Subject: small underwater robot for thrust-control work

Hello,

Our marine robotics group needs a small tethered underwater robot, an ROV with thrusters, for student research on thrust control and for looking at harbour walls. With our partner universities we would take ten a year.

It must lift with 60 N. With depth, roll and pitch still under control, it must also push 20 N ahead or sideways. In addition we want to re-aim the lifting thrust during a dive: 60 N ahead or astern, or 40 N sideways, turned through 90 degrees within half a second. A dive lasts 45 minutes at 0.5 m/s.

It works in fresh and sea water up to 25 °C, to 8 m deep, sealed to IP68. It should float up slowly when dead, and we must be able to trim it on site. It needs a forward camera and carries two of our lamps, each 33 mm in diameter and 0.15 kg.

Our batteries are 11.1 V nominal and our chargers give 12.6 V at 2 A. Total rated draw is 600 W. Charging must not mean opening a sealed housing. If the tether goes silent, all rotors must stop within a second. A handler must also be able to disable the drives by hand from outside while the camera stays live.

One person carries it, so 8 kg at most without lamps. It travels assembled, tether off, in a case of 550 x 480 x 280 mm inside.

This is a middle-priced research tool: cost matters, but not before reliability. The builder is a small marine-equipment workshop with lathes, mills, welding, a router and several kinds of 3D printer. Local suppliers do castings, moulding, sheet metal, composites, plating, circuit boards and marine fittings.

Regards

# The design

## What the dive asks of the thrust

There are two separate demands. The robot must push 20 N level while its lift stays free for depth, roll and pitch. At other times the lifting thrust itself must turn level, ahead or sideways. The first is simplest with thrusters that are always level. The second needs lift thrusters that move about two axes.

| Layout | Sized at the brief's limits | Result |
|---|---|---|
| Eight fixed thrusters | 60 N ahead from four at 45° needs 60 / (4 x 0.707) = 21 N each, plus 15 N each for lift; scaled from 85 W at 17 N, about 750 W | Over 600 W |
| Four fixed, four that tilt fore and aft | Sideways only 4 x 10 x 0.707 = 28 N | Misses 40 N |
| Four two-axis ducts alone | 20 N level is 5 N each; near neutral buoyancy they then point almost level, and each correction of depth, roll or pitch has to turn a leg | Control waits for the servos |
| Four fixed at 45°, four two-axis ducts | 28 N level, 4 x 17 = 68 N re-aimed | Chosen |

The level thrusters are bought 10 N units. To go ahead, the rear pair runs in reverse and gives less. The 20 N are still reached if that pair gives 42% of its forward thrust.

## A leg with two servos

Each duct stands on a leg at a corner. A two-shaft servo swings the leg about a fore-and-aft axis, so that the duct tips outward. A standard servo below it tilts the duct about a cross axis. The thrust line lies 60 mm from the swing axis and 14 mm from the tilt axis.

| Axis | Needed | Available |
|---|---|---|
| Swing | 17 N x 0.060 m = 1.02 N m | 1.6 rated, 5.0 stall |
| Tilt | 17 N x 0.014 m = 0.24 N m | 0.64 rated, 2.0 stall |
| Duct rotor | 17 N at 3,000 rpm | 0.16 N m rated |
| Level thruster | 10 N at 4,500 rpm | 0.08 N m rated |

The tilt servo's rating would be too small for the swing. At no load, 90° takes 0.20 s in swing and 0.23 s in tilt.

A folded yoke grips the swing servo's output at both ends, so the shaft is not a cantilever. At stall the duct can be loaded with 5.0 / 0.060 = 83 N. That would bend the tilt bracket's two ear tabs, so a nylon shoe also holds the servo's heel.

## Two dry hulls

At their peak the legs draw 4 x 14.9 = 60 A and the thrusters 4 x 7.5 = 30 A. One hull of the same 2.3 litres would be about 100 mm across and 300 long. It would put 90 A beside each other and ten fittings in one cap. At the 18.4 mm pitch that the keys need, their ring grows from 24 to 27 mm radius, and every service opens everything.

Two tubes keep the supplies apart. The lower one, 90 mm across and 220 long, holds 9 Ah for the legs, the control board and the camera. The upper one, 70 across and 240 long, holds 4.5 Ah for the thrusters and lifts out with its tray. The lower tube lies in a slot through the deck, which saves height.

At 8 m the pressure is 0.08 MPa. Hoop stress in the lower tube's 4.5 mm seat is 0.08 x 45 / 4.5 = 0.8 MPa. Two radial O-rings of 2 mm cord sit at each tube end in 1.6 mm of depth, a squeeze of 20%.

## Floating level in two kinds of water

The tubes alone displace 2.3 litres, so closed-cell foam goes high up, under the top plate and round the upper tube, and also into the flooded belly. Steel plates of 50 g sit low on the skids, six in front and one behind. The whole displaces about 7.0 litres. Sea water adds 7.0 x 0.025 = 0.175 kg of lift, which four more plates cancel at 43 g each in water.

## Current through the caps

A leg's peak is 9.2 + 4.2 + 1.5 = 14.9 A, above the 10 A of a wet M10 contact. Its leads are therefore spliced and potted in a cable penetrator, with no contact in the water. The thrusters draw 7.5 A at most and keep wet plugs.

Leg cables loop freely between arm and hull to follow both joints. The lower pack charges through the tether socket, the upper through its own. Both are 3S, so the 12.6 V chargers fit (3 x 4.2 V), and the pins carry 3 A against their 2 A.

Both power boards feed the drives only while an enable line is live. A rotary switch on the top plate breaks it at "hold", with camera and sensors still fed. The controller opens it after 0.5 s of tether silence.

## Pieces for ten robots a year

No piece that we make is needed more than a hundred times a year, so nothing gets a mould.

| Pieces | Material | Process and what it asks |
|---|---|---|
| Deck, top plate | Phenolic laminate, 6 and 5 mm | Routed; flat, with broached nuts |
| Side frames, arms, propellers, racks, saddle, shoes | PA12 | Powder printed; struts and blades need no supports |
| Belly, lid, skids, ducts, tray, clamps, clips, cheeks, switch guard | PETG | Filament printed solid; a flat face to start on |
| Hangers, yokes, tilt brackets | 5052-H32, 2 mm | Laser cut and folded, 2 mm inside radius |
| Camera plate | 5052-H32, 3 mm | Laser cut, tapped, painted matt black |
| Flanges | 6061-T6 | Turned, drilled, anodised |
| Dome ring, lower cap | 6061-T6 | Milled from plate, anodised |
| Tubes; upper cap | Cast acrylic | Turned from tube; milled from sheet |
| Floats | Closed-cell foam | Cut in 15 mm layers, glued |
| Trim weights | 316, 3 mm | Laser cut, tumbled |
| Power and control boards | FR4 | Etched, assembled, varnished |
| Penetrator filling | Epoxy | Poured |

Bought: servos, motors, thrusters, speed controllers, packs, domes, camera, sensors, stop switch, wet fittings, seals and screws.

## Building and opening it

1. Bolt the nose saddle to the deck, then the belly with skids, weights and lower rear cap.
2. Build each leg on the bench and bolt it under the deck.
3. Fit the four penetrators while the cap's inner face is open, then the rear flange with rack and boards.
4. Add the top plate with floats, thrusters and side frames.
5. Slide in the lower pack and tube from the front. Four screws hold the nose.
6. Drop in the upper hull on its tray.

The upper hull comes out after its plugs and four tray screws. A leg comes off with its harness whole, but the lower tube must be opened for it.

## Verdict on each target

The changes given under charging, sea water, brakes and stability are still missing from the model below; it must not be released without them.

| Target | Verdict |
|---|---|
| Lift 60 N | 68 N by rating; to be tested |
| 20 N level with lift free | 28 N by rating, less in reverse and with a warm pack; to be tested |
| 60 N ahead or astern | 68 N by rating; front and rear jets may disturb each other, and the push pitches the robot, see stability; to be tested |
| 40 N sideways | One side gives 34 N, the reversed side must add 6 N; this rolls the robot; to be tested |
| 90° in 0.5 s | 0.23 s unloaded; to be tested in water |
| 45 min at 0.5 m/s | 9 Ah / 7 A = 77 min, 4.5 Ah / 3 A = 90 min; currents are estimates, to be tested |
| 11.1 V, 600 W rated | (31 + 20) A x 11.1 V = 566 W by rating; to be measured with our own propellers; short peaks reach 1 kW |
| Charging closed | Missed in part: the tubes stay shut, but the core of each hull's relief valve is unscrewed while its pack charges. The core must stay in, with a valve that lets out a failing cell's gas by itself; its flow has to be worked out and tested, and a larger valve would cost room in the caps |
| Camera, two 33 mm lamps | Met: front dome, two clips with 33 mm seats; the lamps need a supply of their own |
| 8 m, IP68 | To be tested; the servos' seals set the limit |
| Fresh and sea water to 25 °C | Heat to be tested, see below; against corrosion the bare leg sheets need anodising, and the zinc-plated trim nut must be stainless |
| Floats up, trims on site | About 1% buoyant by estimate; to be tested |
| Rotors stop within 1 s | By design, power is off after 0.5 s; this and the rotors' run-down are to be tested |
| Disabled by hand, camera live | By design, "hold" cuts only the drives; to be tested |
| 8 kg | Met by estimate: 6.0 kg planned, about 6.9 kg with solid prints and all cables |
| Case 550 x 480 x 280 mm | Met: 473 x 421 x 234 mm |
| Ten a year | Met; no tooling |
| Middle price | Not costed; to be worked out |

The trade-offs, some of them still open:

- **Tilt limits.** A swung-out duct could strike the belly. The controller cuts tilt toward it to 62° at 30° of swing and 22° at 90°.
- **Small gaps.** An upright duct stands about 4.7 mm from the side frame; full thrust bends the leg inward and leaves an estimated 1.9 mm, still to be tested.
- **No brakes.** The servos hold by power, and the legs may move only afloat. Ashore a leg could pinch a hand with 83 N at the duct's middle and more nearer the swing axis, so the controller must keep the enable line open until the depth sensor, set to the day's air pressure ashore before each dive, reads water. The model lacks this interlock so far. The threshold has to be tested, and the drives will also drop out when a wave lifts the robot clear.
- **Low stability.** The centre of buoyancy is an estimated 12 mm above the centre of mass, 7 to 8 mm with lamps. That rights at most about 6.9 x 9.81 x 0.012 = 0.8 N m. Re-aimed, the ducts push on average 15 mm above the floor or lower, far below the centre of mass, and 60 N overcome it on a lever of 14 mm. Balancing with all eight rotors, or higher leg axes, must be worked out before release.
- **Upper pack heat.** From 25 °C, full thrust lasts an estimated 4 minutes before the controller turns the thrusters down. At the 9 A that the pack can then hold, they give about 28 x (9 / 20)^(2/3) = 16 N, not 20 N. The buyer has yet to say how long 20 N must last; holding it for a whole dive takes about 12 A x 0.75 h = 9 Ah, a pack twice as large.

design.py (build123d, millimetres) builds the pieces and their assembly, and ends with product, the parts list, where each made piece names the folder of its shop programs. Part 1 of 3:

FILE: design.py
"""Two-tube underwater robot with four vectored thrusters and four ducts on two-servo legs."""
import math
from collections import defaultdict, namedtuple

from build123d import *


# Screw holes
CLEAR_M2_5, CLEAR_M3, CLEAR_M4 = 2.9, 3.4, 4.5
INSERT_HOLE, INSERT_DEPTH = 4, 7
SMALL_INSERT_HOLE, SMALL_INSERT_DEPTH = 3.5, 5
PILOT_2_2, PILOT_2_9 = 1.8, 2.3
CLINCH_HOLE = 4.2  # for clinch nuts in sheet and broaching nuts in laminate
SPARE_HOLE = 2
CSK_M3 = 6.8
WASHER_T = 0.5
LEAD_IN = 0.4

DECK_W, DECK_T, DECK_Z = 230, 6, 84
DECK_L, PLATE_L = 320, 364
DECK_TOP = DECK_Z + DECK_T
DECK_CORNER = 4
SLOT_W, SLOT_END, SLOT_R = 106, 124, 8  # leaves finger room at the lower tube's plugs
TETHER_EYE_Y, TETHER_EYE = 143, (20, 8)  # the tether is lashed here
PLATE_W, PLATE_T, PLATE_Z = 196, 5, 176
PLATE_TOP = PLATE_Z + PLATE_T
PLATE_CORNER = 30
BAR_W = 12
WINDOW_W, WINDOW_R, WINDOW_END = 93, 6, 184  # leaves room for the key behind the upper tube's plugs
TONGUE_W, TONGUE_END, TONGUE_R = 44, 258, 8  # a tongue at the rear carries the stop switch and the inertial unit
STOP_Y, STOP_HOLE, STOP_LUG = 208, 16.2, 11.5  # a lug on the switch keeps it from turning
INERTIAL_Y, INERTIAL_SIZE, INERTIAL_BOLT_X = 245, (34, 22, 10), 12  # its compass lies far from packs, power leads and motors
TIE_SLOT_L, TIE_SLOT_W, TIE_SLOT_IN = 7, 3, 10
TRIM_NUT = (61, -171)

# Side frames
FRAME_T, POST_W, FOOT_W, MID_FOOT_L = 5, 26, 25, 220
FRAME_BULGE, RAIL_H, KNEE_H, FRAME_EDGE = 3, 14, 72, 1
SHOULDER_IN, TOP_FLANGE_IN = 12, 29
FOOT_BOLTS = [(104, 149), (103, 74)]
TOP_BOLT = (92, 144)
DRIVER_HOLE = 6.5  # through the shoulder, over the foot's screw

# Floats and skids
BELLY_W, BELLY_FOOT_W, BELLY_CHINE, BELLY_FRONT = 208, 182, 15, -55
BELLY_WALL, BELLY_FACE, LID_T, LID_SEAT, LID_PILOT = 2.4, 3, 8, 5, 8.6
RIB_W, RIB_H = 10, 9
BELLY_BOLT = (58, 42)
SKID_BOLT_X, SKID_BOLT_Y = 40, (27, 41)
CABLE_WAY, CABLE_WAY_D = (51, 49), 20  # passes a leg's cables with their penetrator
DRAIN_X, DRAIN_D = 70, 10
AIR_HOLE, AIR_HOLE_D = (85, 78.5), 5  # lets the air out from under the belly's roof
NOTCH_LEAD = 2.4  # guides the lower tube into the belly
FOAM_T, FOAM_SLABS, FOAM_PLAY, FOAM_ARCH = 15, 7, 0.6, (184, 26)
SIDE_FLOAT, SIDE_FLOAT_LAYERS = [(51, -79), (82, -50), (96, -10), (96, 39), (51, 81)], 5
TAIL_FLOAT, TAIL_FLOAT_LAYERS = [(36, 131), (45, 142), (45, 184), (52, 191), (52, 212), (30, 234)], 6
FLOAT_NOTCH_D = 8  # clears the tray's nuts
SKID_W, SKID_NOSE_W, SKID_T = 102, 64, 5
SKID_NOSE, SKID_SHOULDER, SKID_TAIL = 141, 120, 19
SKID_SLOT_FIRST, SKID_SLOT_PITCH, SKID_SLOT_W = 132, 10, 4
SKID_SLOT_L = [52] + [68] * 4
WEIGHT_W, WEIGHT_L, WEIGHT_T, WEIGHT_Y, WEIGHT_BOLT_X = 58, 36, 3, 82, 18
FRONT_WEIGHTS, REAR_WEIGHTS = 6, 1

# Pressure tubes: height of the axis, y of the front flange face, tube, flange and face seal
Hull = namedtuple("Hull", "z front tube_d tube_l collar_d mouth bore pcd first seal cord rack_r cap_t keep")
LOWER = Hull(82, -174, 90, 220, 92, 66, 66, 87, 30, 72, 2, 36, 6, False)  # the saddle and the belly's lid hold its ends in
UPPER = Hull(190, -140, 70, 240, 74, 50, 46, 68, 0, 54, 3.5, 26, 8, True)
TUBE_WALL, SEAT_CUT, SEAT_L, SEAT_LEAD = 5, 1, 19, 1.6
COLLAR_L, SPIGOT_L, SPIGOT_PLAY, MOUTH_L = 8, 18, 0.25, 9
CORD, GROOVE_W, GROOVE_H, GROOVES = 2, 2.7, 1.6, (10.4, 14.6)
KEEP_AT, KEEP_HOLE, KEEP_THREAD = 4.6, 3.2, 5  # retaining screws: plain holes in the tube, blind threads in the flange
RELIEF, RELIEF_L, RAMP_L = 0.7, 6.8, 1.9  # the mouth is wider than the seal rings until they are past those holes, then closes at 20 degrees
FACE_GROOVE = {2: (2.7, 1.55), 3.5: (4.6, 2.7)}  # width and depth for each cord
RACK_ANGLE, RACK_THREAD = 20, 6
RING_D, RING_BORE, RING_T = 94, 76, 5
EAR_X, EAR_H, EAR_BOLT = 52, 21, (49, 7.5)
CAP_EAR_X, CAP_EAR_H, CAP_BOLT_PITCH, CAP_EAR_GAP = 63, 20, 11.5, 0.5  # the rear cap's ears lie under the deck
CAP_LIP_W, CAP_LIP_H, CAP_LIP_PLAY, CAP_LIP_LEAD = 2.4, 3, 0.25, 0.6  # a lip on the belly's lid cradles the rear cap and its ears
DOME_D, DOME_WALL, DOME_RIM_D, DOME_RIM_T, DOME_PLAY = 75, 3, 82, 3, 0.3
PORT_T, PORT_RISE = 6, 12
GLAND_HOLE, GLAND_HEX, GLAND_HEAD, GLAND_THREAD, GLAND_GROOVE = 10.2, 16, 6, 15, 1.15  # M10 x 1 fittings
SOCKET_D, SOCKET_RIM, SOCKET_BACK, SOCKET_THREAD = 17, 3, 8, 18
PLUG_D, PLUG_L, PLUG_THREAD, PLUG_CUP = 15, 26, 6, 11
SLEEVE_L, SLEEVE_HEX, SLEEVE_HEX_L = 20, 14, 8  # a slotted box key, 19 across and 26 long, turns each plug's sleeve, each cap and each penetrator's nut between its neighbours
PENETRATOR_D, PENETRATOR_BORE, PENETRATOR_PITCH, PENETRATOR_NUT_H = 15, 6.5, 1.5, 5  # the legs' M10 x 1.5 cable penetrators
POTTING_D, POTTING_L, SPLICE_AT = 12, 14, 4  # a penetrator's cup, and the height of the splices over its floor
VENT_KEY = 5  # a hexagon key turns the relief valve's core
LOWER_GLAND_R, UPPER_GLAND_R = 24, 16
STOP_D, STOP_BACK, STOP_THREAD, STOP_BUSH, STOP_STEP = 28, 20, 16, 12, 45  # the switch clicks from run to hold to off
SHAFT_D, SHAFT_FLAT, SHAFT_TOP = 6, 4.5, 21  # a 6 mm D shaft
KNOB_D, KNOB_WING, KNOB_Z, KNOB_H, KNOB_SKIRT, KNOB_PRESS = 18, (26, 7), 13, 13, 3, 0.06
GUARD_D, GUARD_H, GUARD_WALL, GUARD_DRAIN = 45, 23, 2.4, 4
SADDLE_D, SADDLE_PLAY, SADDLE_L, SADDLE_FLANGE_T = 100, 0.6, 48, 5
SADDLE_BOLT_X, SADDLE_BOLT_Y = 63.5, (-146, -132)
EAR_BOSS_D, EAR_BOSS_Y, PRY_SLOT = 8, (4, 11), (4, 2.5, 7)

# Inside the tubes
Rack = namedtuple("Rack", "pack_w pack_t pack_l pack_z pack_end board_z")
LOWER_RACK = Rack(66, 27, 148, -11.5, 7, 9)  # two rows of three 21700 cells, with the 4 thick protection board lying on them
UPPER_RACK = Rack(44, 22, 145, -12.5, 38, 4.5)  # three 21700 cells, with the protection board in the place of a fourth
PACK_R, PACK_PLAY = 11, 0.5
RACK_WALL, RACK_EAR_T, RACK_NOSE, BOSS_D, BOSS_X, BOSS_PILOT = 2, 7, 6, 6, 21.5, 5.5
GRIP_L, GRIP_DEPTH = 24, 8  # the pack's flanks stand free for finger and thumb
STRAP_X, STRAP_W, STRAP_T = -9, 10, 0.8
PROBE_SIZE, PROBE_GAP, PROBE_IN = (12, 16, 2), 1.2, 12  # a foot at each end of a rack holds a leak probe just off the tube's floor
PROBE_NOTCH = 6  # lets the leak probes' lead up through the floor
BOARD_T, BOARD_CORNER, BOARD_HOLE, XT60_PITCH, XT60_L, XT60_H = 1.6, 2, 2.7, 7.2, 25, 8.2
POWER_W, POWER_L, POWER_HOLES = 50, 76, (-33, 33)
CONTROL_W, CONTROL_L, CONTROL_HOLES = 60, 56, (-23, 23)
LOWER_POWER_AT, CONTROL_AT, UPPER_POWER_AT = 60, 133, 122
OUTLET_PITCH, OUTLET_ROWS = 5.7, (9.4, 3.7)  # Mega-Fit: plus above, minus below
OUTLET_PIN_ROWS, OUTLET_PIN_D, OUTLET_PEG_Y, OUTLET_PEG_D = 5.5, 1.8, 30.4, 3
OUTLET_W, OUTLET_H, OUTLET_BACK, OUTLET_MOUTH, OUTLET_END = 23.6, 12.6, -4.5, 18.5, 28
POWER_PLUGS = {"pack": (9, -19), "outlets": (0, 20.35), "link": (-20.5, 1), "heat": (-20.5, 13), "leak": (-20.5, 20), "charge": (-20.5, -23)}
CONTROL_PLUGS = {**{f"leg{k + 1}": (-13 + 9.5 * (k % 2), 24 - 6.5 * (k // 2)) for k in range(4)},
                 "lower": (-26, 11), "upper": (-19, 2.5), "switch": (-26, -2.7), "depth": (-26, -13.5), "tether": (25.5, 12), "imu": (25.5, 0), "camera": (25.5, -11)}
CAMERA_PLATE_D, CAMERA_PLATE_T, CAMERA_W, CAMERA_HOLES, CAMERA_POST, LENS_HOLE = 78, 3, 32, 26, 1.5, 20
CAMERA_SOCKET, CAMERA_SOCKET_X = (8, 7, 3.6), -4  # on the camera's back, at its upper edge
CAMERA_COIL_R, CAMERA_COIL_Y = 34, (-139, -131)  # the lead's spare length lies in one turn along the tube's wall

# Tray, tube clamps and clips
TRAY_W, TRAY_FOOT_W, TRAY_Z, TRAY_CHINE, TRAY_WALL = 92, 63, 145, 162, 4
TRAY_FRONT, TRAY_FLANGE_W, TRAY_FLANGE_T, TRAY_FLOOR, TRAY_LIP = -142, 116, 3, 150, 1
TRAY_L = 148  # the floats behind it end 4.5 short of the heads of the tube's rear retaining screws
TRAY_BOLT_X, TRAY_BOLT_Y = 52, (-60, -5)
CLAMP_D, CLAMP_T, CLAMP_Y, CLAMP_FOOT_W, CLAMP_BOLT_X = 80, 12, (-117, -6), 38, 15
CLAMP_LUG_W, CLAMP_LUG_H, CLAMP_SLIT, CLAMP_PINCH = 16, 44, 2.4, 39.3  # the slit takes up the scatter of tube and print
CLAMP_BLEND = 2.5
CLIP_W, CLIP_H, CLIP_T, CLIP_SEAT_D, CLIP_CORNER, CLIP_BEVEL = 42, 22.5, 18, 33, 5, 0.5
CLIP_WINDOW = [(18.5, 3), (18.5, 15), (6.5, 3)]
CLIP_BASE_L, CLIP_BASE_W, CLIP_BASE_T, CLIP_NECK_D, CLIP_NECK_H = 39, 22, 6, 18, 3

# Vectored thrusters and their potted controllers
THRUSTER_AT, THRUSTER_TOE = (80, -103, 132), 45
THRUSTER_BOLTS = (30, 13)
NOZZLE_FRONT, NOZZLE_BACK, NOZZLE_D, NOZZLE_LIP_D, NOZZLE_BORE = 15, -22, 66, 62, 59
POD_D, POD_TIP = 28, 42.5
POD_ESC_L, POD_ESC_W, POD_ESC_T, POD_ESC_SHIFT = 36, 28, 14, 6
TIE_W, TIE_T = 3.6, 0.9

# Legs, given for the front right one
LEG_X, LEG_Y, SWING_Z = 106, -121, 50.5
SWING_RANGE, TILT_RANGE = 90, 90
BELLY_SIDE_TILT = [(0, 90), (20, 90), (30, 62), (45, 45), (60, 37), (90, 22)]  # swing, and the tilt toward the belly that the controller allows there, 5 degrees short of it
SERVO_L, SERVO_W, SERVO_SHAFT = 40, 20.2, 10
SWING_DEPTH, SWING_BOTTOM, SWING_SPAN = 38, 10.5, 48
SEAM, TILT_SEAMS = 0.4, (3.5, 22)  # the joints of the servo's three-part case
HORN_D, HORN_T, HORN_PCD, SPLINE_D = 19, 3, 14, 5.9  # 25T spline
SHEET_T, BEND_R = 2, 2
HANGER_W, HANGER_H, HANGER_BOLTS, HANGER_EYE, HANGER_EYE_D = 18, 22, 14, 13, 7
HANGER_CORNER, HANGER_SPARE = 5, (5, -18.5)
CASE_SCREW_PITCH, CASE_SCREW_Z = 12, 24
YOKE_W, YOKE_DROP, YOKE_BOLTS, YOKE_EYE_D = 20, 19, 24, 6
CHEEK_L, CHEEK_T, CHEEK_TOP, CHEEK_BOTTOM, CHEEK_BEVEL, CHEEK_LIP = 66, 4, 21, -10, 2, 2
CHEEK_GAP, CHEEK_GAP_TOP = (23, 30), 11  # this slot in the inboard one lets the yoke swing
CHEEK_RECESS, SWEEP_BEVEL = 1, 2.5  # the outboard one is recessed beside the yoke, and cut back where the duct sweeps past
CHEEK_TIE_Z, TIE_EYE = (17, -6), (1.5, 4)
PEG_L, PEG_W, PEG_H, PEG_PLAY = 3, 2.4, 3.5, 0.15  # a cheek's pegs lie against the servo's ends, in notches of the hanger
TILT_Z, TILT_BASE_X = 15, 97.5
TILT_Y = LEG_Y - SERVO_L / 2 + SERVO_SHAFT
TILT_CASE_H, TILT_BOSS_Z, TILT_EAR_Z, TILT_EAR_T, TILT_EAR_L = 36.5, 37.7, 24.3, 2.4, 54.4
TILT_HOLES, TILT_HORN_Z = (49.5, 10), 43.5
SHOE_W, SHOE_REACH, SHOE_TOP_REACH, SHOE_LIP, SHOE_PLAY = 38, 4.5, 2.5, 2, 0.1
SHOE_PEG_D = 4.1  # 0.4 of room in the bracket's holes takes up the scatter of print and laser
BRACKET_BACK, BRACKET_H, BRACKET_W = -12, 24.5, 58
HUB_X, HUB_D, HUB_T, HUB_SEAT = 135, 30, 10, 2.5
ROD_D, JOINT_D, LADDER_D, RUNG_D, ELBOW_X, TRUSS_Y = 6.4, 6.8, 5.5, 4.7, 26, (-11, 13)
FIN_X, FIN_T, FIN_Z = 37, 5, 19
DUCT_X, DUCT_Y, DUCT_Z = 166, -117, 79
DUCT_D, DUCT_TOP_D, DUCT_H, DUCT_WALL, DUCT_BANDS = 89, 85, 43, 2, (6, 16, 26, 36)
LADDER = [((4, -7, 11), (19, 3, 59)), ((4, 9, 9), (19, 24, 59))]
PAD_D, PAD_T, PAD_GAP, LOBE_D, LOBE_R = 38, 4.5, 2.5, 8, 19.5
SPIDER_T, SPOKE_W, SPOKE_H = 4, 5, 9
MOTOR_D, MOTOR_H, MOTOR_FOOT, MOTOR_HOLES, BELL_PCD = 28, 30, 7, (16, 19), 15
PROP_D, PROP_PITCH, PROP_BLADES = 79, 55, 3
PROP_HUB_D, PROP_HUB_T, PROP_SKIRT = 32, 4, 10
ESC_T, ESC_W, ESC_H, ESC_Z, ESC_HOLES = 6, 26, 40, 36.5, (14, 22)
ARM_CABLE, SERVO_LEAD, LADDER_TIE = 4.5, 2.2, 6.1
KNOT_AT, KNOT_TURN = 0.4, 60  # the ladder's tie passes outside the tilt servo's end, and turns the cable toward its loop
PACK_WIRE, OUTLET_WIRE = 4.5, 3  # single silicone wires of 12 and 16 AWG; Mega-Fit terminals take 12 to 16
PACK_BEND, SENSOR_CABLE, FINE_LEAD = 14, 4, 1.2

CORNERS = {"front right": (1, 1), "front left": (-1, 1), "rear left": (-1, -1), "rear right": (1, -1)}
FRONT = Plane.XZ
BOTTOM = (Align.CENTER, Align.CENTER, Align.MIN)
TOP = (Align.CENTER, Align.CENTER, Align.MAX)


def polar(r, angle):
    return r * math.cos(math.radians(angle)), r * math.sin(math.radians(angle))


def circle_of(r, count, first=0):
    return [polar(r, first + 360 * k / count) for k in range(count)]


def both(points):
    return [(s * x, y) for x, y in points for s in (1, -1)]


def four(points):
    return [(x * a, y * b) for x, y in points for a, b in CORNERS.values()]


def symmetric(half):
    """A closed outline from its right half."""
    return half + [(-x, y) for x, y in reversed(half) if x]


def holes(plane, points, d, depth):
    """Cuts round holes into the part being built, from the plane inward."""
    with BuildSketch(plane) as sketch:
        with Locations(*points):
            Circle(d / 2)
    extrude(sketch.sketch, amount=depth, dir=-plane.z_dir, mode=Mode.SUBTRACT)


def turned(profile, mode=Mode.ADD):
    """Adds a profile of (radius, z), revolved about z, to the part being built."""
    with BuildSketch(FRONT) as sketch:
        Polygon(*profile, align=None)
    revolve(sketch.sketch, Axis.Z, mode=mode)


def rod(a, b, d):
    a, b = Vector(a), Vector(b)
    add(Solid.make_cylinder(d / 2, (b - a).length, Plane(a, z_dir=b - a)))


def rear_of(hull):
    return hull.front + 2 * COLLAR_L + hull.tube_l


def seat_of(hull):
    return hull.tube_d - 2 * TUBE_WALL + SEAT_CUT


def hull_bolts(hull):
    return circle_of(hull.pcd / 2, 6, hull.first)


def rack_bolts(hull):
    return both([polar(hull.rack_r, RACK_ANGLE)])


def thruster_bolts(mx, my):
    along, across = (Vector(*polar(size / 2, angle)) for size, angle in zip(THRUSTER_BOLTS, (270 - THRUSTER_TOE, -THRUSTER_TOE)))
    spots = [Vector(THRUSTER_AT[:2]) + along * a + across * b for a, b in CORNERS.values()]
    return [(p.X * mx, p.Y * my) for p in spots]


CORNER_MIDDLE = Vector(PLATE_W / 2 - PLATE_CORNER / 2, PLATE_CORNER / 2 - PLATE_L / 2)
CORNER_OUT = Vector(1, -1).normalized()
HANGER_SPOTS = [(LEG_X, LEG_Y + s * HANGER_BOLTS / 2) for s in (1, -1)]
SADDLE_SPOTS = both([(SADDLE_BOLT_X, y) for y in SADDLE_BOLT_Y])
TRAY_SPOTS = both([(TRAY_BOLT_X, y) for y in TRAY_BOLT_Y])
DECK_HOLES, DECK_NUTS = four(HANGER_SPOTS + [BELLY_BOLT]) + SADDLE_SPOTS, four(FOOT_BOLTS)
INERTIAL_SPOTS = both([(INERTIAL_BOLT_X, INERTIAL_Y)])
PLATE_HOLES = [p for m in CORNERS.values() for p in thruster_bolts(*m)] + INERTIAL_SPOTS + [(STOP_LUG, STOP_Y)]
PLATE_NUTS = four([TOP_BOLT]) + TRAY_SPOTS
EAR_SPOTS = four([EAR_BOLT])
RING_EARS, CAP_EARS = (EAR_X, EAR_H, 0), (CAP_EAR_X, CAP_EAR_H, DECK_Z - LOWER.z - CAP_EAR_GAP - CAP_EAR_H / 2)
LOWER_GLANDS = dict(zip(("tether", "link", "stop", "relief", "front right", "rear right", "rear left", "front left"), circle_of(LOWER_GLAND_R, 8, 22.5)), depth=(0, 0))
UPPER_GLANDS = dict(zip(("link", "left", "relief", "charge", "right"), circle_of(UPPER_GLAND_R, 5, 270)))
CAMERA_SPOTS = four([(CAMERA_HOLES / 2, CAMERA_HOLES / 2)])
RIB_SPOTS, LID_SPOTS = both([(BELLY_BOLT[0], DECK_Z - RIB_H / 2)]), both([(SKID_BOLT_X, SKID_T + RIB_H / 2)])
LID_INSERTS = [(x, z - CAP_BOLT_PITCH) for x, z in RIB_SPOTS]
CAP_SPOTS = [(x, z - LOWER.z) for x, z in RIB_SPOTS + LID_INSERTS]
WEIGHT_SPOTS = both([(WEIGHT_BOLT_X, 0)])
LID_Y = rear_of(LOWER) - LID_T
CLAMP_FOOT = UPPER.z - TRAY_FLOOR
MOTOR_SPOTS = circle_of(MOTOR_HOLES[0] / 2, 2, 0) + circle_of(MOTOR_HOLES[1] / 2, 2, 90)
LOBE_SPOTS = circle_of(LOBE_R, 4, 45)
BELL_SPOTS = circle_of(BELL_PCD / 2, 4, 45)
DUCT_ON_ARM = Vector(DUCT_X - HUB_X, DUCT_Y - TILT_Y, DUCT_Z - TILT_Z)
FIN_Y = sum(TRUSS_Y) / 2
ESC_SPOTS = [(FIN_Y + s * ESC_HOLES[0] / 2, ESC_Z - s * ESC_HOLES[1] / 2) for s in (1, -1)]
BRACKET_TOP = SWING_Z - YOKE_DROP - SHEET_T
BRACKET_FRONT = TILT_BASE_X + TILT_EAR_Z - LEG_X
TILT_EAR_SPOTS = four([(TILT_HOLES[0] / 2, TILT_HOLES[1] / 2)])
BRACKET_SPARES = both([(SERVO_L / 2 - SERVO_SHAFT + y, z) for y, z in circle_of(HORN_PCD / 2, 4, 45)])
HORN_SEAT = TILT_BASE_X + TILT_HORN_Z - HUB_X
CHEEK_TIES = [(-1, CHEEK_TIE_Z[0]), (-1, CHEEK_TIE_Z[1]), (1, CHEEK_TIE_Z[1])]  # two at the free end, one toward the belly


# ---- Frame

def deck_outline():
    with BuildSketch() as deck:
        Rectangle(DECK_W, DECK_L)
        with Locations((0, SLOT_END)):
            RectangleRounded(SLOT_W, DECK_L, SLOT_R, align=(Align.CENTER, Align.MAX), mode=Mode.SUBTRACT)
        chamfer([v for v in deck.vertices() if abs(v.Y) > DECK_L / 2 - 1], DECK_CORNER)
        with Locations((0, TETHER_EYE_Y)):
            SlotOverall(*TETHER_EYE, mode=Mode.SUBTRACT)
    return deck.sketch


def make_deck():
    with BuildPart() as deck:
        extrude(deck_outline(), amount=DECK_T)
        holes(Plane.XY.offset(DECK_T), DECK_HOLES, CLEAR_M3, DECK_T)
        holes(Plane.XY.offset(DECK_T), DECK_NUTS, CLINCH_HOLE, DECK_T)
    return deck.part


def plate_outline():
    slot = CORNER_MIDDLE - CORNER_OUT * TIE_SLOT_IN
    half, end, tongue = PLATE_W / 2, PLATE_L / 2, TONGUE_W / 2
    with BuildSketch() as plate:
        Polygon(*symmetric([(half - PLATE_CORNER, -end), (half, PLATE_CORNER - end), (half, end - PLATE_CORNER),
                            (tongue, end - PLATE_CORNER + half - tongue), (tongue, TONGUE_END)]), align=None)
        fillet([v for v in plate.vertices() if v.Y > end], TONGUE_R)
        with Locations((0, WINDOW_END)):
            RectangleRounded(WINDOW_W, WINDOW_END + end - BAR_W, WINDOW_R, align=(Align.CENTER, Align.MAX), mode=Mode.SUBTRACT)
        for mx, my in CORNERS.values():
            with Locations((slot.X * mx, slot.Y * my)):
                SlotOverall(TIE_SLOT_L, TIE_SLOT_W, rotation=45 * mx * my, mode=Mode.SUBTRACT)
    return plate.sketch


def make_top_plate():
    with BuildPart() as plate:
        extrude(plate_outline(), amount=PLATE_T)
        holes(Plane.XY.offset(PLATE_T), PLATE_HOLES, CLEAR_M3, PLATE_T)
        holes(Plane.XY.offset(PLATE_T), PLATE_NUTS, CLINCH_HOLE, PLATE_T)
        holes(Plane.XY.offset(PLATE_T), [(0, STOP_Y)], STOP_HOLE, PLATE_T)
    return plate.part


def make_side_frame():
    """Two C posts on one rail; the origin is the middle of the deck's upper edge."""
    top = PLATE_TOP - DECK_TOP + FRAME_T
    inner = FRAME_BULGE - FRAME_T
    with BuildPart() as frame:
        for y in (DECK_L / 2 - POST_W, -DECK_L / 2):
            with BuildSketch(FRONT.offset(y)) as post:
                Polygon((0, 0), (FRAME_BULGE, RAIL_H), (FRAME_BULGE, KNEE_H), (-SHOULDER_IN, top), (-TOP_FLANGE_IN, top),
                        (-TOP_FLANGE_IN, top - FRAME_T), (-SHOULDER_IN - 3, top - FRAME_T), (inner, KNEE_H - 2), (inner, RAIL_H),
                        (1 - FRAME_T, FRAME_T), (-FOOT_W, FRAME_T), (-FOOT_W, 0), align=None)
                fillet([v for v in post.vertices() if KNEE_H - 3 < v.Y < KNEE_H + 1], 5)
                fillet([v for v in post.vertices() if v.Y > top - 1 or v.X < 1 - FOOT_W and 1 < v.Y < RAIL_H], 1.5)
            extrude(amount=POST_W)
        fillet([e for e in frame.edges() if abs(e.center().Y) > DECK_L / 2 - 0.1 and e.center().Z > 0.1], FRAME_EDGE)
        with BuildSketch(FRONT):
            Polygon((0, 0), (FRAME_BULGE, RAIL_H), (inner, RAIL_H), (1 - FRAME_T, FRAME_T), (1 - FRAME_T, 0), align=None)
        extrude(amount=DECK_L / 2 - POST_W, both=True)
        with BuildSketch(FRONT) as foot:
            Polygon((-FOOT_W, 0), (-1, 0), (-1, FRAME_T), (-FOOT_W, FRAME_T), align=None)
            fillet(foot.vertices().group_by(Axis.X)[0].sort_by(Axis.Y)[-1], 1.5)
        extrude(amount=MID_FOOT_L / 2, both=True)
        holes(Plane.XY.offset(FRAME_T), [(x - DECK_W / 2, s * y) for x, y in FOOT_BOLTS for s in (1, -1)], CLEAR_M3, FRAME_T)
        holes(Plane.XY.offset(top), [(FOOT_BOLTS[0][0] - DECK_W / 2, s * FOOT_BOLTS[0][1]) for s in (1, -1)], DRIVER_HOLE, top - KNEE_H)
        with Locations(*[(TOP_BOLT[0] - DECK_W / 2, s * TOP_BOLT[1], top) for s in (1, -1)]):
            CounterSinkHole(CLEAR_M3 / 2, CSK_M3 / 2, FRAME_T, 90)
    return frame.part


def belly_section(inset=0):
    """The belly across the vehicle, with z from the floor; a positive inset gives the room inside it."""
    half = [(BELLY_FOOT_W / 2 - inset / 3, SKID_T + inset), (BELLY_W / 2 - inset, BELLY_CHINE + inset / 2), (BELLY_W / 2 - inset, DECK_Z - inset)]
    with BuildSketch() as section:
        Polygon(*symmetric(half), align=None)
        if inset:
            play = inset - BELLY_WALL
            with Locations(*RIB_SPOTS, *LID_SPOTS):
                Rectangle(RIB_W + 2 * play, RIB_H + 2 * play, mode=Mode.SUBTRACT)
    return section.sketch


def make_belly():
    """An open-topped shell; the deck closes it above and the lid behind. The origin is on the floor under the deck's middle."""
    face, notch = FRONT.offset(-BELLY_FRONT), (LOWER.tube_d + SADDLE_PLAY) / 2
    with BuildPart() as belly:
        extrude(face * belly_section(), amount=LID_Y - BELLY_FRONT, dir=(0, 1, 0))
        extrude(face.offset(-BELLY_FACE) * belly_section(BELLY_WALL), amount=LID_Y - BELLY_FRONT, dir=(0, 1, 0), mode=Mode.SUBTRACT)
        with Locations((0, BELLY_FRONT + BELLY_FACE, DECK_Z)):
            Box(2 * BELLY_BOLT[0] - RIB_W, DECK_L, RIB_H, align=(Align.CENTER, Align.MIN, Align.MAX), mode=Mode.SUBTRACT)
        with BuildSketch(face):
            with Locations((0, LOWER.z)):
                Circle(notch)
                Rectangle(2 * notch, RIB_H, align=(Align.CENTER, Align.MIN))
        extrude(amount=-BELLY_FACE, mode=Mode.SUBTRACT)
        with Locations((0, BELLY_FRONT, LOWER.z)):
            Cone(notch + NOTCH_LEAD, notch, NOTCH_LEAD, rotation=(-90, 0, 0), align=BOTTOM, mode=Mode.SUBTRACT)
        holes(face, both([CABLE_WAY]), CABLE_WAY_D, BELLY_FACE)
        holes(face, both([AIR_HOLE]), AIR_HOLE_D, BELLY_FACE)
        holes(Plane.XY.offset(SKID_T + BELLY_WALL), both([(DRAIN_X, 0)]) + [(0, 0)], DRAIN_D, BELLY_WALL)
        holes(Plane.XY.offset(DECK_Z), four([BELLY_BOLT]), INSERT_HOLE, INSERT_DEPTH)
        holes(Plane.XY.offset(SKID_T + INSERT_DEPTH), four([(SKID_BOLT_X, y) for y in SKID_BOLT_Y]), INSERT_HOLE, INSERT_DEPTH)
        holes(FRONT.offset(LID_PILOT - LID_Y), LID_SPOTS, PILOT_2_9, LID_PILOT)
        holes(FRONT.offset(INSERT_DEPTH - LID_Y), RIB_SPOTS, INSERT_HOLE, INSERT_DEPTH)
    return belly.part


def make_belly_lid():
    """Closes the belly and is the lower tube's rear saddle; the cap's upper screws pass through it into the belly's ribs"""
    bore = LOWER.collar_d + SADDLE_PLAY
    with BuildPart() as lid:
        with BuildSketch():
            add(belly_section())
            with Locations((0, LOWER.z)):
                Circle(bore / 2, mode=Mode.SUBTRACT)
                Rectangle(bore, RIB_H, align=(Align.CENTER, Align.MIN), mode=Mode.SUBTRACT)
        extrude(amount=LID_T)
        face = Plane.XY.offset(LID_T)
        with BuildSketch(face.shift_origin((0, LOWER.z, LID_T))):
            for grow, mode in ((CAP_LIP_PLAY + CAP_LIP_W, Mode.ADD), (CAP_LIP_PLAY, Mode.SUBTRACT)):
                offset(eared_outline(*CAP_EARS), grow, mode=mode)
            split(bisect_by=FRONT.offset(-CAP_EARS[2]), keep=Keep.TOP)
        extrude(amount=CAP_LIP_H)
        chamfer(lid.edges().group_by(Axis.Z)[-1], CAP_LIP_LEAD)
        holes(face, both([CABLE_WAY]), CABLE_WAY_D, LID_T)
        holes(face, both([AIR_HOLE]), AIR_HOLE_D, LID_T)
        holes(face, LID_INSERTS, INSERT_HOLE, LID_T)
        holes(face, RIB_SPOTS + LID_SPOTS, CLEAR_M3, LID_T)
        holes(face, LID_SPOTS, 6.2, LID_T - LID_SEAT)
    return lid.part


def foam_outline():
    trough = LOWER.tube_d / 2 + 2.5
    with BuildSketch() as foam:
        add(belly_section(BELLY_WALL + FOAM_PLAY))
        with Locations((0, LOWER.z)):
            Circle(trough, mode=Mode.SUBTRACT)
            RectangleRounded(2 * CABLE_WAY[0] + CABLE_WAY_D + 2, 2 * (LOWER.z - CABLE_WAY[1]) + CABLE_WAY_D + 2, CABLE_WAY_D / 2 + 1, mode=Mode.SUBTRACT)
        RectangleRounded(FOAM_ARCH[0], 2 * FOAM_ARCH[1], 6, mode=Mode.SUBTRACT)
    return foam.sketch


def make_float_slab():
    """Rigid closed-cell foam of 100 kg/m3, like all the floats"""
    with BuildPart() as slab:
        extrude(foam_outline(), amount=FOAM_T)
    return slab.part


def side_float_outline():
    with BuildSketch() as foam:
        Polygon(*SIDE_FLOAT, align=None)
        fillet(foam.vertices(), 6)
        with Locations(*[(TRAY_BOLT_X, y) for y in TRAY_BOLT_Y]):
            Circle(FLOAT_NOTCH_D / 2, mode=Mode.SUBTRACT)
    return foam.sketch


def make_side_float():
    """Foam under the top plate, between the thrusters' jets; it lifts the centre of buoyancy over the centre of mass"""
    with BuildPart() as layer:
        extrude(side_float_outline(), amount=FOAM_T / 2, both=True)
    return layer.part


def tail_float_outline():
    with BuildSketch() as foam:
        Polygon(*symmetric(TAIL_FLOAT), align=None)
        fillet([v for v in foam.vertices() if not TRAY_Z < v.Y < UPPER.z], 8)
        with Locations((0, UPPER.z)):
            Circle(UPPER.tube_d / 2 + FOAM_PLAY, mode=Mode.SUBTRACT)
    return foam.sketch


def make_tail_float():
    """Foam round the upper tube, behind the tray; it is slid on before the rear flange"""
    with BuildPart() as layer:
        extrude(tail_float_outline(), amount=FOAM_T)
    return layer.part


def make_skid():
    with BuildPart() as skid:
        with BuildSketch() as plan:
            Polygon(*symmetric([(SKID_NOSE_W / 2, -SKID_NOSE), (SKID_W / 2, -SKID_SHOULDER), (SKID_W / 2, -SKID_TAIL)]), align=None)
            fillet(plan.vertices(), 3)
            for k, length in enumerate(SKID_SLOT_L):
                with Locations((0, k * SKID_SLOT_PITCH - SKID_SLOT_FIRST)):
                    SlotOverall(length, SKID_SLOT_W, mode=Mode.SUBTRACT)
        extrude(amount=SKID_T)
        with Locations(*[Location((x, y, 0), (180, 0, 0)) for x, y in both([(WEIGHT_BOLT_X, -WEIGHT_Y), *[(SKID_BOLT_X, -y) for y in SKID_BOLT_Y]])]):
            CounterSinkHole(CLEAR_M3 / 2, CSK_M3 / 2, SKID_T, 90)
    return skid.part


def weight_outline():
    with BuildSketch() as plate:
        RectangleRounded(WEIGHT_W, WEIGHT_L, 3)
        with Locations(*WEIGHT_SPOTS):
            Circle(CLEAR_M3 / 2, mode=Mode.SUBTRACT)
    return plate.sketch


def make_trim_weight():
    """50 g, stacked on the skids. Four or five of the front stack come off when two lamps go on; for sea water each stack takes two more, the front one on longer screws"""
    with BuildPart() as weight:
        extrude(weight_outline(), amount=WEIGHT_T)
    return weight.part


def make_nose_saddle():
    """Carries the front flange and takes the screws of the dome ring's ears; the origin is on the tube's axis."""
    bore, beam, under = LOWER.collar_d + SADDLE_PLAY, 4.5, DECK_Z - LOWER.z
    with BuildPart() as saddle:
        with BuildSketch(FRONT):
            Circle(SADDLE_D / 2)
            split(bisect_by=Plane.XZ, keep=Keep.TOP)
            Rectangle(2 * EAR_X, EAR_H)
            Circle(bore / 2, mode=Mode.SUBTRACT)
            Rectangle(bore, EAR_H, align=(Align.CENTER, Align.MIN), mode=Mode.SUBTRACT)
        extrude(amount=-COLLAR_L)
        with BuildSketch(FRONT.offset(-EAR_BOSS_Y[0])):
            with Locations(*EAR_SPOTS):
                Circle(EAR_BOSS_D / 2)
            Circle(bore / 2, mode=Mode.SUBTRACT)
            Rectangle(bore, 2 * EAR_H, align=(Align.CENTER, Align.MIN), mode=Mode.SUBTRACT)
        extrude(amount=EAR_BOSS_Y[0] - EAR_BOSS_Y[1])
        with Locations(*both([(EAR_X - beam / 2, SADDLE_L / 2)])):
            Box(beam, SADDLE_L, 8)
        with BuildSketch(Plane.XY.offset(under)):  # flanges under the deck
            Polygon((EAR_X - 1, 12), (SADDLE_BOLT_X + 5.5, 24), (SADDLE_BOLT_X + 5.5, SADDLE_L), (EAR_X - 1, SADDLE_L), align=None)
            mirror(about=Plane.YZ)
        extrude(amount=-SADDLE_FLANGE_T, dir=(0, 0, 1))
        holes(FRONT, EAR_SPOTS, CLEAR_M2_5, COLLAR_L)
        holes(FRONT.offset(SMALL_INSERT_DEPTH - EAR_BOSS_Y[1]), EAR_SPOTS, SMALL_INSERT_HOLE, SMALL_INSERT_DEPTH)
        with Locations(*both([(EAR_X - PRY_SLOT[0] / 2, PRY_SLOT[1] / 2)])):  # a blade behind each ear levers the nose off its seals
            Box(*PRY_SLOT, mode=Mode.SUBTRACT)
        holes(Plane.XY.offset(under), [(x, y - LOWER.front) for x, y in SADDLE_SPOTS], CLEAR_M3, SADDLE_FLANGE_T)
    return saddle.part


# ---- Pressure tubes; z points out of the tube and y up

def seat_profile(hull):
    """One end of a tube's bore, as radius and depth."""
    seat = seat_of(hull) / 2
    mouth = [(seat + RELIEF + LEAD_IN, 0), (seat + RELIEF, 1), (seat + RELIEF, RELIEF_L), (seat, RELIEF_L + RAMP_L)] if hull.keep else [(seat + 0.6, 0), (seat, SEAT_LEAD)]
    return mouth + [(seat, SEAT_L), (hull.tube_d / 2 - TUBE_WALL, SEAT_L + 1)]


def tube_profile(hull):
    outer, end = hull.tube_d / 2, hull.tube_l / 2
    half = [(outer, end - LEAD_IN), (outer - LEAD_IN, end), *[(r, end - depth) for r, depth in seat_profile(hull)]]
    return half + [(r, -z) for r, z in reversed(half)]


def tube(hull):
    with BuildPart() as part:
        turned(tube_profile(hull))
        if hull.keep:
            holes(Plane.YZ.offset(hull.tube_d), [(0, s * (hull.tube_l / 2 - KEEP_AT)) for s in (1, -1)], KEEP_HOLE, 2 * hull.tube_d)
    return part.part


def make_lower_tube():
    return tube(LOWER)


def make_upper_tube():
    return tube(UPPER)


def flange_grooves(hull):
    """Middle, width and root radius of the two seal grooves."""
    return [(-COLLAR_L - at, GROOVE_W, seat_of(hull) / 2 - GROOVE_H) for at in GROOVES]


def spigot_profile(hull):
    """Radius and depth from the collar; where screws keep the flange in, a land for them fills the tube's wider mouth."""
    spigot, land = (seat_of(hull) - SPIGOT_PLAY) / 2, RELIEF_L - 0.2
    root = [(spigot + RELIEF, 0), (spigot + RELIEF, land), (spigot, land + RELIEF)] if hull.keep else [(spigot, 0)]
    return root + [(spigot, SPIGOT_L - 1), (spigot - LEAD_IN, SPIGOT_L)]


def flange(hull):
    collar, spigot, end = hull.collar_d / 2, spigot_profile(hull), -COLLAR_L - SPIGOT_L
    mouth, bore = hull.mouth / 2, hull.bore / 2
    width, depth = FACE_GROOVE[hull.cord]
    step = [(bore, bore - mouth - MOUTH_L), (mouth, -MOUTH_L)] if mouth > bore else []
    with BuildPart() as part:
        turned([(mouth + LEAD_IN, 0), (collar - LEAD_IN, 0), (collar, -LEAD_IN), (collar, -COLLAR_L), *[(r, -COLLAR_L - z) for r, z in spigot],
                (bore + LEAD_IN, end), (bore, end + LEAD_IN), *step, (mouth, -LEAD_IN)])
        for z, w, root in flange_grooves(hull):
            turned([(root, z - w / 2), (collar, z - w / 2), (collar, z + w / 2), (root, z + w / 2)], Mode.SUBTRACT)
        turned([(hull.seal / 2, 0), (hull.seal / 2, -depth), (hull.seal / 2 + width, -depth), (hull.seal / 2 + width, 0)], Mode.SUBTRACT)
        holes(Plane.XY, hull_bolts(hull), 2.5, COLLAR_L)
        holes(Plane.XY.offset(end + RACK_THREAD), rack_bolts(hull), 2.5, RACK_THREAD)
        holes(Plane.XY.offset(end + RACK_THREAD + 1.5), rack_bolts(hull), 2.05, 1.5)
        if hull.keep:
            for way in (1, -1):
                land = Plane((way * spigot[0][0], 0, -COLLAR_L - KEEP_AT), z_dir=(way, 0, 0))
                holes(land, [(0, 0)], 3, KEEP_THREAD)
                holes(land, [(0, 0)], 2.5, KEEP_THREAD + 1)
    return part.part


def make_lower_flange():
    return flange(LOWER)


def make_upper_flange():
    return flange(UPPER)


def eared_outline(reach, height, middle):
    with BuildSketch() as outline:
        Circle(RING_D / 2)
        with Locations((0, middle)):
            RectangleRounded(2 * reach, height, 2.5)
        fillet([v for v in outline.vertices() if abs(v.Y - middle) > height / 2 - 0.1 and abs(v.X) < RING_D / 2 + 0.1], 3.5)
    return outline.sketch


def make_dome_ring():
    with BuildPart() as ring:
        extrude(eared_outline(*RING_EARS), amount=RING_T)
        face = Plane.XY.offset(RING_T)
        holes(face, [(0, 0)], RING_BORE, RING_T)
        holes(Plane.XY.offset(DOME_RIM_T), [(0, 0)], DOME_RIM_D + DOME_PLAY, DOME_RIM_T)
        holes(face, hull_bolts(LOWER) + EAR_SPOTS, CLEAR_M2_5, RING_T)
    return ring.part


def make_lower_cap():
    """Rear cap of the lower tube"""
    with BuildPart() as cap:
        extrude(eared_outline(*CAP_EARS), amount=LOWER.cap_t)
        face = Plane.XY.offset(LOWER.cap_t)
        holes(face, hull_bolts(LOWER), CLEAR_M2_5, LOWER.cap_t)
        holes(face, CAP_SPOTS, CLEAR_M3, LOWER.cap_t)
        holes(face, LOWER_GLANDS.values(), GLAND_HOLE, LOWER.cap_t)
    return cap.part


def make_upper_cap():
    with BuildPart() as cap:
        Cylinder(UPPER.collar_d / 2, UPPER.cap_t, align=BOTTOM)
        face = Plane.XY.offset(UPPER.cap_t)
        holes(face, hull_bolts(UPPER), CLEAR_M2_5, UPPER.cap_t)
        holes(face, UPPER_GLANDS.values(), GLAND_HOLE, UPPER.cap_t)
    return cap.part


def make_dome():
    outer, inner = DOME_D / 2, DOME_D / 2 - DOME_WALL
    with BuildPart() as dome:
        with BuildSketch(FRONT):
            with BuildLine():
                Polyline((inner, DOME_RIM_T), (inner, 0), (DOME_RIM_D / 2, 0), (DOME_RIM_D / 2, DOME_RIM_T), (outer, DOME_RIM_T))
                CenterArc((0, DOME_RIM_T), outer, 0, 90)
                Line((0, DOME_RIM_T + outer), (0, DOME_RIM_T + inner))
                CenterArc((0, DOME_RIM_T), inner, 0, 90)
            make_face()
        revolve(axis=Axis.Z)
    return dome.part


def make_port():
    rim, outer, inner = UPPER.collar_d / 2, UPPER.mouth / 2 + 1.5, UPPER.mouth / 2
    with BuildPart() as port:
        with BuildSketch(FRONT):
            with BuildLine():
                Polyline((inner, 0), (rim, 0), (rim, PORT_T - 0.5), (rim - 0.5, PORT_T), (outer, PORT_T))
                TangentArc((0, PORT_T + PORT_RISE), (outer, PORT_T), tangent=(1, 0))
                Line((0, PORT_T + PORT_RISE), (0, PORT_RISE + 2))
                TangentArc((0, PORT_RISE + 2), (inner, 0), tangent=(1, 0))
            make_face()
        revolve(axis=Axis.Z)
        holes(Plane.XY.offset(PORT_T), hull_bolts(UPPER), CLEAR_M2_5, PORT_T)
    return port.part


def bulkhead(nose_d, nose_l, mouth, tail=0):
    """An M10 x 1 fitting with a hexagon and an O-ring groove under it"""
    with BuildPart() as part:
        with BuildSketch():
            RegularPolygon(GLAND_HEX / 2, 6, major_radius=False)
        extrude(amount=GLAND_HEAD)
        Cylinder(nose_d / 2, GLAND_HEAD + nose_l, align=BOTTOM)
        chamfer(part.edges().sort_by(Axis.Z)[-1], 0.8)
        Cylinder(5, GLAND_THREAD, align=TOP)
        turned([(5.5, 0), (7.5, 0), (7.5, GLAND_GROOVE), (5.5, GLAND_GROOVE)], Mode.SUBTRACT)
        if tail:
            Cylinder(4, GLAND_THREAD + tail, align=TOP)
        holes(Plane.XY.offset(GLAND_HEAD + nose_l), [(0, 0)], mouth, nose_l)
    return part.part


def make_depth_sensor():
    return bulkhead(10, 2, 3, tail=2)


def make_relief_valve():
    """Opens at 0.3 bar inside; its core unscrews for the vacuum test and while a pack is charged. Drawn as one"""
    with BuildPart() as valve:
        add(bulkhead(14, 10, 4))
        with BuildSketch(valve.faces().sort_by(Axis.Z)[-1]):
            RegularPolygon(VENT_KEY / 2, 6, major_radius=False)
        extrude(amount=-VENT_KEY, mode=Mode.SUBTRACT)
    return valve.part


def make_penetrator():
    """A hollow bolt that takes a leg's wires through the cap with no contact in their way; it goes in from outside, so the water presses it onto its ring"""
    with BuildPart() as bolt:
        add(bulkhead(PENETRATOR_D, POTTING_L, POTTING_D))
        holes(Plane.XY.offset(GLAND_HEAD), [(0, 0)], PENETRATOR_BORE, GLAND_HEAD + GLAND_THREAD)
        chamfer(bolt.edges().group_by(Axis.Z)[0], 0.6)
    return bolt.part


def make_potting():
    """Marine epoxy, poured on the bench into the upright cup, round the roughened jackets of a leg's three leads.
    In it their cores are soldered to two 16 AWG tails and a pulse lead; the splices lie bare and apart, so no water creeps along the strands"""
    with BuildPart() as potting:
        Cylinder(POTTING_D / 2, POTTING_L, align=BOTTOM)
    return potting.part

def make_socket():
    """Goes in from inside the cap, so that its leads keep their plugs; it holds the pressure when it is unplugged"""
    with BuildPart() as socket:
        turned([(0, -SOCKET_RIM), (SOCKET_D / 2, -SOCKET_RIM), (SOCKET_D / 2, 0), (7.5, 0), (7.5, -GLAND_GROOVE), (5.5, -GLAND_GROOVE), (5.5, 0), (5, 0),
                (5, SOCKET_THREAD - LEAD_IN), (5 - LEAD_IN, SOCKET_THREAD), (0, SOCKET_THREAD)])
        with BuildSketch(Plane.XY.offset(-SOCKET_RIM)):
            RegularPolygon(5.4, 6, major_radius=False)
        extrude(amount=SOCKET_RIM - SOCKET_BACK)
        holes(Plane.XY.offset(SOCKET_THREAD), [(0, 0)], 7, PLUG_THREAD)
    return socket.part


def screw_sleeve():
    """Screws onto a socket, and ends in a hexagon for the key"""
    ring, corner = PLUG_D / 2, SLEEVE_HEX / math.sqrt(3)
    with BuildPart() as part:
        with BuildSketch(Plane.XY.offset(SLEEVE_L)):
            RegularPolygon(SLEEVE_HEX / 2, 6, major_radius=False)
        extrude(amount=-SLEEVE_HEX_L)
        turned([(SLEEVE_HEX / 2 - LEAD_IN, SLEEVE_L), (corner + LEAD_IN, SLEEVE_L - 1), (corner + LEAD_IN, SLEEVE_L)], Mode.SUBTRACT)
        turned([(5, 0), (ring - LEAD_IN, 0), (ring, LEAD_IN), (ring, SLEEVE_L - SLEEVE_HEX_L), (0, SLEEVE_L - SLEEVE_HEX_L), (0, PLUG_THREAD), (5, PLUG_THREAD)])
    return part.part


def make_wet_plug():
    """Keyed, with a screw sleeve; its leads are soldered in its cup and potted. Drawn as one"""
    with BuildPart() as plug:
        add(screw_sleeve())
        with Locations((0, 0, SLEEVE_L)):
            Cylinder(PLUG_CUP / 2 + 1, PLUG_L - SLEEVE_L, align=BOTTOM)
        holes(Plane.XY.offset(PLUG_L), [(0, 0)], PLUG_CUP, 1)
    return plug.part


def make_socket_cap():
    return screw_sleeve()


def make_switch():
    """A rotary switch with a potted back; it goes in from below, so that its lead keeps its plug. The origin is on the face under the plate"""
    body, bush = STOP_D / 2, STOP_THREAD / 2
    with BuildPart() as switch:
        turned([(0, -STOP_BACK), (body - 1, -STOP_BACK), (body, 1 - STOP_BACK), (body, 0), (bush, 0), (bush, STOP_BUSH - LEAD_IN), (bush - LEAD_IN, STOP_BUSH), (0, STOP_BUSH)])
        with Locations((STOP_LUG, 0)):
            Cylinder(1.5, PLATE_T - 2, align=BOTTOM)
        holes(Plane.XY.offset(STOP_BUSH), [(0, 0)], SHAFT_D + 0.1, STOP_BUSH)
    return switch.part


def shaft_section(d):
    with BuildSketch() as section:
        Circle(d / 2)
        with Locations((SHAFT_FLAT - SHAFT_D / 2, 0)):
            Rectangle(SHAFT_D, SHAFT_D, align=(Align.MIN, Align.CENTER), mode=Mode.SUBTRACT)
    return section.sketch


def make_switch_shaft():
    """It turns in two seal rings and stands on a shoulder, so that the water's pressure cannot work the switch"""
    with BuildPart() as shaft:
        extrude(shaft_section(SHAFT_D), amount=SHAFT_TOP)
        chamfer(shaft.edges().group_by(Axis.Z)[-1], LEAD_IN)
        Cylinder(SHAFT_D / 2, STOP_BUSH, align=BOTTOM)
    return shaft.part


def make_knob():
    """A push-on wing knob"""
    with BuildPart() as knob:
        with BuildSketch():
            SlotOverall(*KNOB_WING, rotation=90)
        extrude(amount=KNOB_H)
        fillet(knob.edges().group_by(Axis.Z)[-1], 1.5)
        Cylinder(KNOB_D / 2, KNOB_SKIRT, align=BOTTOM)
        Cylinder(SHAFT_D / 2 + 1.5, KNOB_H - 2, align=BOTTOM)
        extrude(shaft_section(SHAFT_D - KNOB_PRESS), amount=SHAFT_TOP - KNOB_Z, mode=Mode.SUBTRACT)
    return knob.part


def make_guard():
    """A cup under the switch's nut; its rim stands above the knob and keeps knocks and the tether off it"""
    outer, inner = GUARD_D / 2, GUARD_D / 2 - GUARD_WALL
    with BuildPart() as guard:
        turned([(0, 0), (outer - LEAD_IN, 0), (outer, LEAD_IN), (outer, GUARD_H - LEAD_IN), (outer - LEAD_IN, GUARD_H), (inner + LEAD_IN, GUARD_H),
                (inner, GUARD_H - LEAD_IN), (inner, GUARD_WALL + 1), (inner - 1, GUARD_WALL), (0, GUARD_WALL)])
        holes(Plane.XY.offset(GUARD_WALL), [(0, 0)], STOP_THREAD + LEAD_IN, GUARD_WALL)
        holes(Plane.YZ.offset(outer), [(0, GUARD_WALL + GUARD_DRAIN / 2 + LEAD_IN)], GUARD_DRAIN, GUARD_D)
    return guard.part


def make_inertial_unit():
    """Potted in its case; the origin is the middle of the face under the plate"""
    with BuildPart() as case:
        Box(*INERTIAL_SIZE, align=TOP)
        fillet(case.edges().filter_by(Axis.Z) + case.edges().group_by(Axis.Z)[0], 2)
        holes(Plane.XY, both([(INERTIAL_BOLT_X, 0)]), 3, 6)
    return case.part


# ---- Inside the tubes

def board_spots(at, rows):
    return both([(BOSS_X, y - at) for y in rows])


LOWER_BOSSES = board_spots(LOWER_POWER_AT, POWER_HOLES) + board_spots(CONTROL_AT, CONTROL_HOLES)
UPPER_BOSSES = board_spots(UPPER_POWER_AT, POWER_HOLES)


def sleeve_height(size):
    return size.pack_t + 2 * (PACK_PLAY + RACK_WALL)


def pack_section(size, grow=0):
    with BuildSketch() as section:
        if size.pack_t > 2 * PACK_R:
            RectangleRounded(size.pack_w + 2 * grow, size.pack_t + 2 * grow, PACK_R + grow)
        else:
            SlotOverall(size.pack_w + 2 * grow, size.pack_t + 2 * grow)
    return section.sketch


def probe_spots(hull, size):
    """The soles of a rack's rear and front foot."""
    return [Vector(0, y, PROBE_GAP + PROBE_SIZE[2] + TUBE_WALL - hull.tube_d / 2) for y in (-PROBE_IN, PROBE_IN - size.pack_end - size.pack_l)]


def rack(hull, size, bosses):
    """A sleeve for the pack, whose roof carries the boards and keeps their solder tails off it. The origin is on the tube's axis, at the rear flange."""
    (ear_x, ear_z), half, face = rack_bolts(hull)[0], size.pack_w / 2 + PACK_PLAY + RACK_WALL, size.pack_end + size.pack_l
    forward, height, mouth = (Align.CENTER, Align.MAX, Align.CENTER), sleeve_height(size), FRONT.shift_origin((0, 0, size.pack_z))
    with BuildPart() as part:
        extrude(mouth * pack_section(size, PACK_PLAY + RACK_WALL), amount=face + RACK_NOSE)
        with Locations(*[(x, y, size.pack_z + size.pack_t / 4) for x, y in bosses]):
            Cylinder(BOSS_D / 2, size.board_z - size.pack_z - size.pack_t / 4, align=BOTTOM)
        with Locations(*probe_spots(hull, size)):
            Box(*PROBE_SIZE[:2], size.pack_z - probe_spots(hull, size)[0].Z, align=BOTTOM)
        with BuildSketch(FRONT):
            Polygon((half - 1, size.pack_z), (ear_x + 3.2, size.pack_z + 6), (ear_x + 3.2, ear_z + 3.2), (ear_x - 4, ear_z + 3.2), (ear_x - 6, size.pack_z), align=None)
            mirror(about=Plane.YZ)
        extrude(amount=RACK_EAR_T)
        stop = size.pack_end - PACK_PLAY
        for start, length in ((0, stop - RACK_WALL), (stop, size.pack_l + PACK_PLAY + RACK_NOSE)):
            extrude(mouth.offset(start) * pack_section(size, PACK_PLAY), amount=length, mode=Mode.SUBTRACT)
        with Locations((0, 0, size.pack_z + height / 2)):  # the leads climb through here
            Box(2 * ear_x - 12, stop - RACK_WALL, height, align=forward, mode=Mode.SUBTRACT)
        with Locations(*[(s * size.pack_w / 2, GRIP_L - face, size.pack_z) for s in (1, -1)]):
            Box(2 * GRIP_DEPTH, GRIP_L + RACK_NOSE, 2 * height, align=forward, mode=Mode.SUBTRACT)
        with Locations((STRAP_X, -face, size.pack_z)):
            Box(STRAP_W + 1, STRAP_T + PACK_PLAY, height, align=forward, mode=Mode.SUBTRACT)
        Cylinder(hull.tube_d / 2 - TUBE_WALL - 0.5, 2 * hull.tube_l, rotation=(90, 0, 0), mode=Mode.INTERSECT)
        holes(Plane.XY.offset(size.pack_z), [(0, 0)], PROBE_NOTCH, height)
        holes(FRONT.offset(RACK_EAR_T), rack_bolts(hull), CLEAR_M2_5, RACK_EAR_T)
        holes(Plane.XY.offset(size.board_z), bosses, PILOT_2_2, BOSS_PILOT)
    return part.part


def make_lower_rack():
    return rack(LOWER, LOWER_RACK, LOWER_BOSSES)


def make_upper_rack():
    return rack(UPPER, UPPER_RACK, UPPER_BOSSES)


def block(length, width, height, radius):
    with BuildPart() as part:
        Box(length, width, height, align=BOTTOM)
        fillet(part.edges(), radius)
    return part.part


def pack(size):
    with BuildPart() as part:
        extrude(FRONT * pack_section(size), amount=size.pack_l)
        fillet([e for e in part.edges() if abs(e.center().Y + size.pack_l / 2) > 1], 1)
    return part.part


def make_lower_pack():
    return pack(LOWER_RACK)


def make_upper_pack():
    return pack(UPPER_RACK)


def board(width, length, rows, *drillings):
    """drillings: spots and their diameter, for the connectors that are pieces of their own."""
    with BuildPart() as part:
        with BuildSketch():
            RectangleRounded(width, length, BOARD_CORNER)
        extrude(amount=BOARD_T)
        for spots, d in ((board_spots(0, rows), BOARD_HOLE), *drillings):
            holes(Plane.XY.offset(BOARD_T), spots, d, BOARD_T)
    return part.part


def make_power_board():
    (x, y), outlets = POWER_PLUGS["pack"], POWER_PLUGS["outlets"][1]
    pins = [(u, outlets + v) for u, v in four([(k * OUTLET_PITCH, OUTLET_PIN_ROWS / 2) for k in (0.5, 1.5)])]
    return board(POWER_W, POWER_L, POWER_HOLES, ([(x + s * XT60_PITCH / 2, y) for s in (1, -1)], BOARD_HOLE),
                 (pins, OUTLET_PIN_D), (both([(1.5 * OUTLET_PITCH, OUTLET_PEG_Y)]), OUTLET_PEG_D))


def make_control_board():
    return board(CONTROL_W, CONTROL_L, CONTROL_HOLES)


def make_pack_plug():
    """XT60 socket for the board with the pack's plug in it, drawn as one; the origin is between its solder pins"""
    with BuildPart() as plug:
        with BuildSketch(FRONT.offset(-2)) as section:
            Rectangle(15.6, XT60_H, align=(Align.CENTER, Align.MIN))
            chamfer(section.vertices().group_by(Axis.X)[-1], 2.5)
        extrude(amount=XT60_L + 2)
    return plug.part


def make_outlet_plug():
    """Mega-Fit header of 2 x 4 with its plug latched in it, drawn as one; the origin is amid its solder pins"""
    forward = (Align.CENTER, Align.MIN, Align.MIN)
    with BuildPart() as plug:
        with Locations((0, OUTLET_BACK, 0)):
            Box(OUTLET_W, OUTLET_MOUTH - OUTLET_BACK, OUTLET_H, align=forward)
        with Locations((0, OUTLET_MOUTH, LEAD_IN)):
            Box(OUTLET_W - 2 * LEAD_IN, OUTLET_END - OUTLET_MOUTH, OUTLET_H - 2 * LEAD_IN, align=forward)
        with Locations((0, OUTLET_MOUTH - 5, OUTLET_H - LEAD_IN)):
            Box(5, OUTLET_END - OUTLET_MOUTH + 3, 3, align=forward)
    return plug.part


def make_camera_plate():
    with BuildPart() as plate:
        Cylinder(CAMERA_PLATE_D / 2, CAMERA_PLATE_T, align=TOP)
        holes(Plane.XY, [(0, 0)], LENS_HOLE, CAMERA_PLATE_T)
        holes(Plane.XY, rack_bolts(LOWER), CLEAR_M2_5, CAMERA_PLATE_T)
        holes(Plane.XY, CAMERA_SPOTS, 2, CAMERA_PLATE_T)
    return plate.part


def make_camera():
    """With its lead's keyed plug in the socket on its back, drawn as one"""
    with BuildPart() as camera:
        with Locations((0, 0, -CAMERA_POST)):
            Box(CAMERA_W, CAMERA_W, BOARD_T, align=TOP)
        with Locations((CAMERA_SOCKET_X, CAMERA_W / 2, -CAMERA_POST - BOARD_T)):
            Box(*CAMERA_SOCKET, align=(Align.CENTER, Align.MAX, Align.MAX))
        with Locations(*CAMERA_SPOTS):
            Cylinder(2.2, CAMERA_POST, align=TOP)
        turned([(0, -CAMERA_POST), (9, -CAMERA_POST), (9, 12), (6, 12), (6, 17), (8, 17), (8, 25), (6.5, 25), (4, 23.5), (0, 24.5)])
        holes(Plane.XY, CAMERA_SPOTS, 2.4, CAMERA_POST + BOARD_T)
    return camera.part
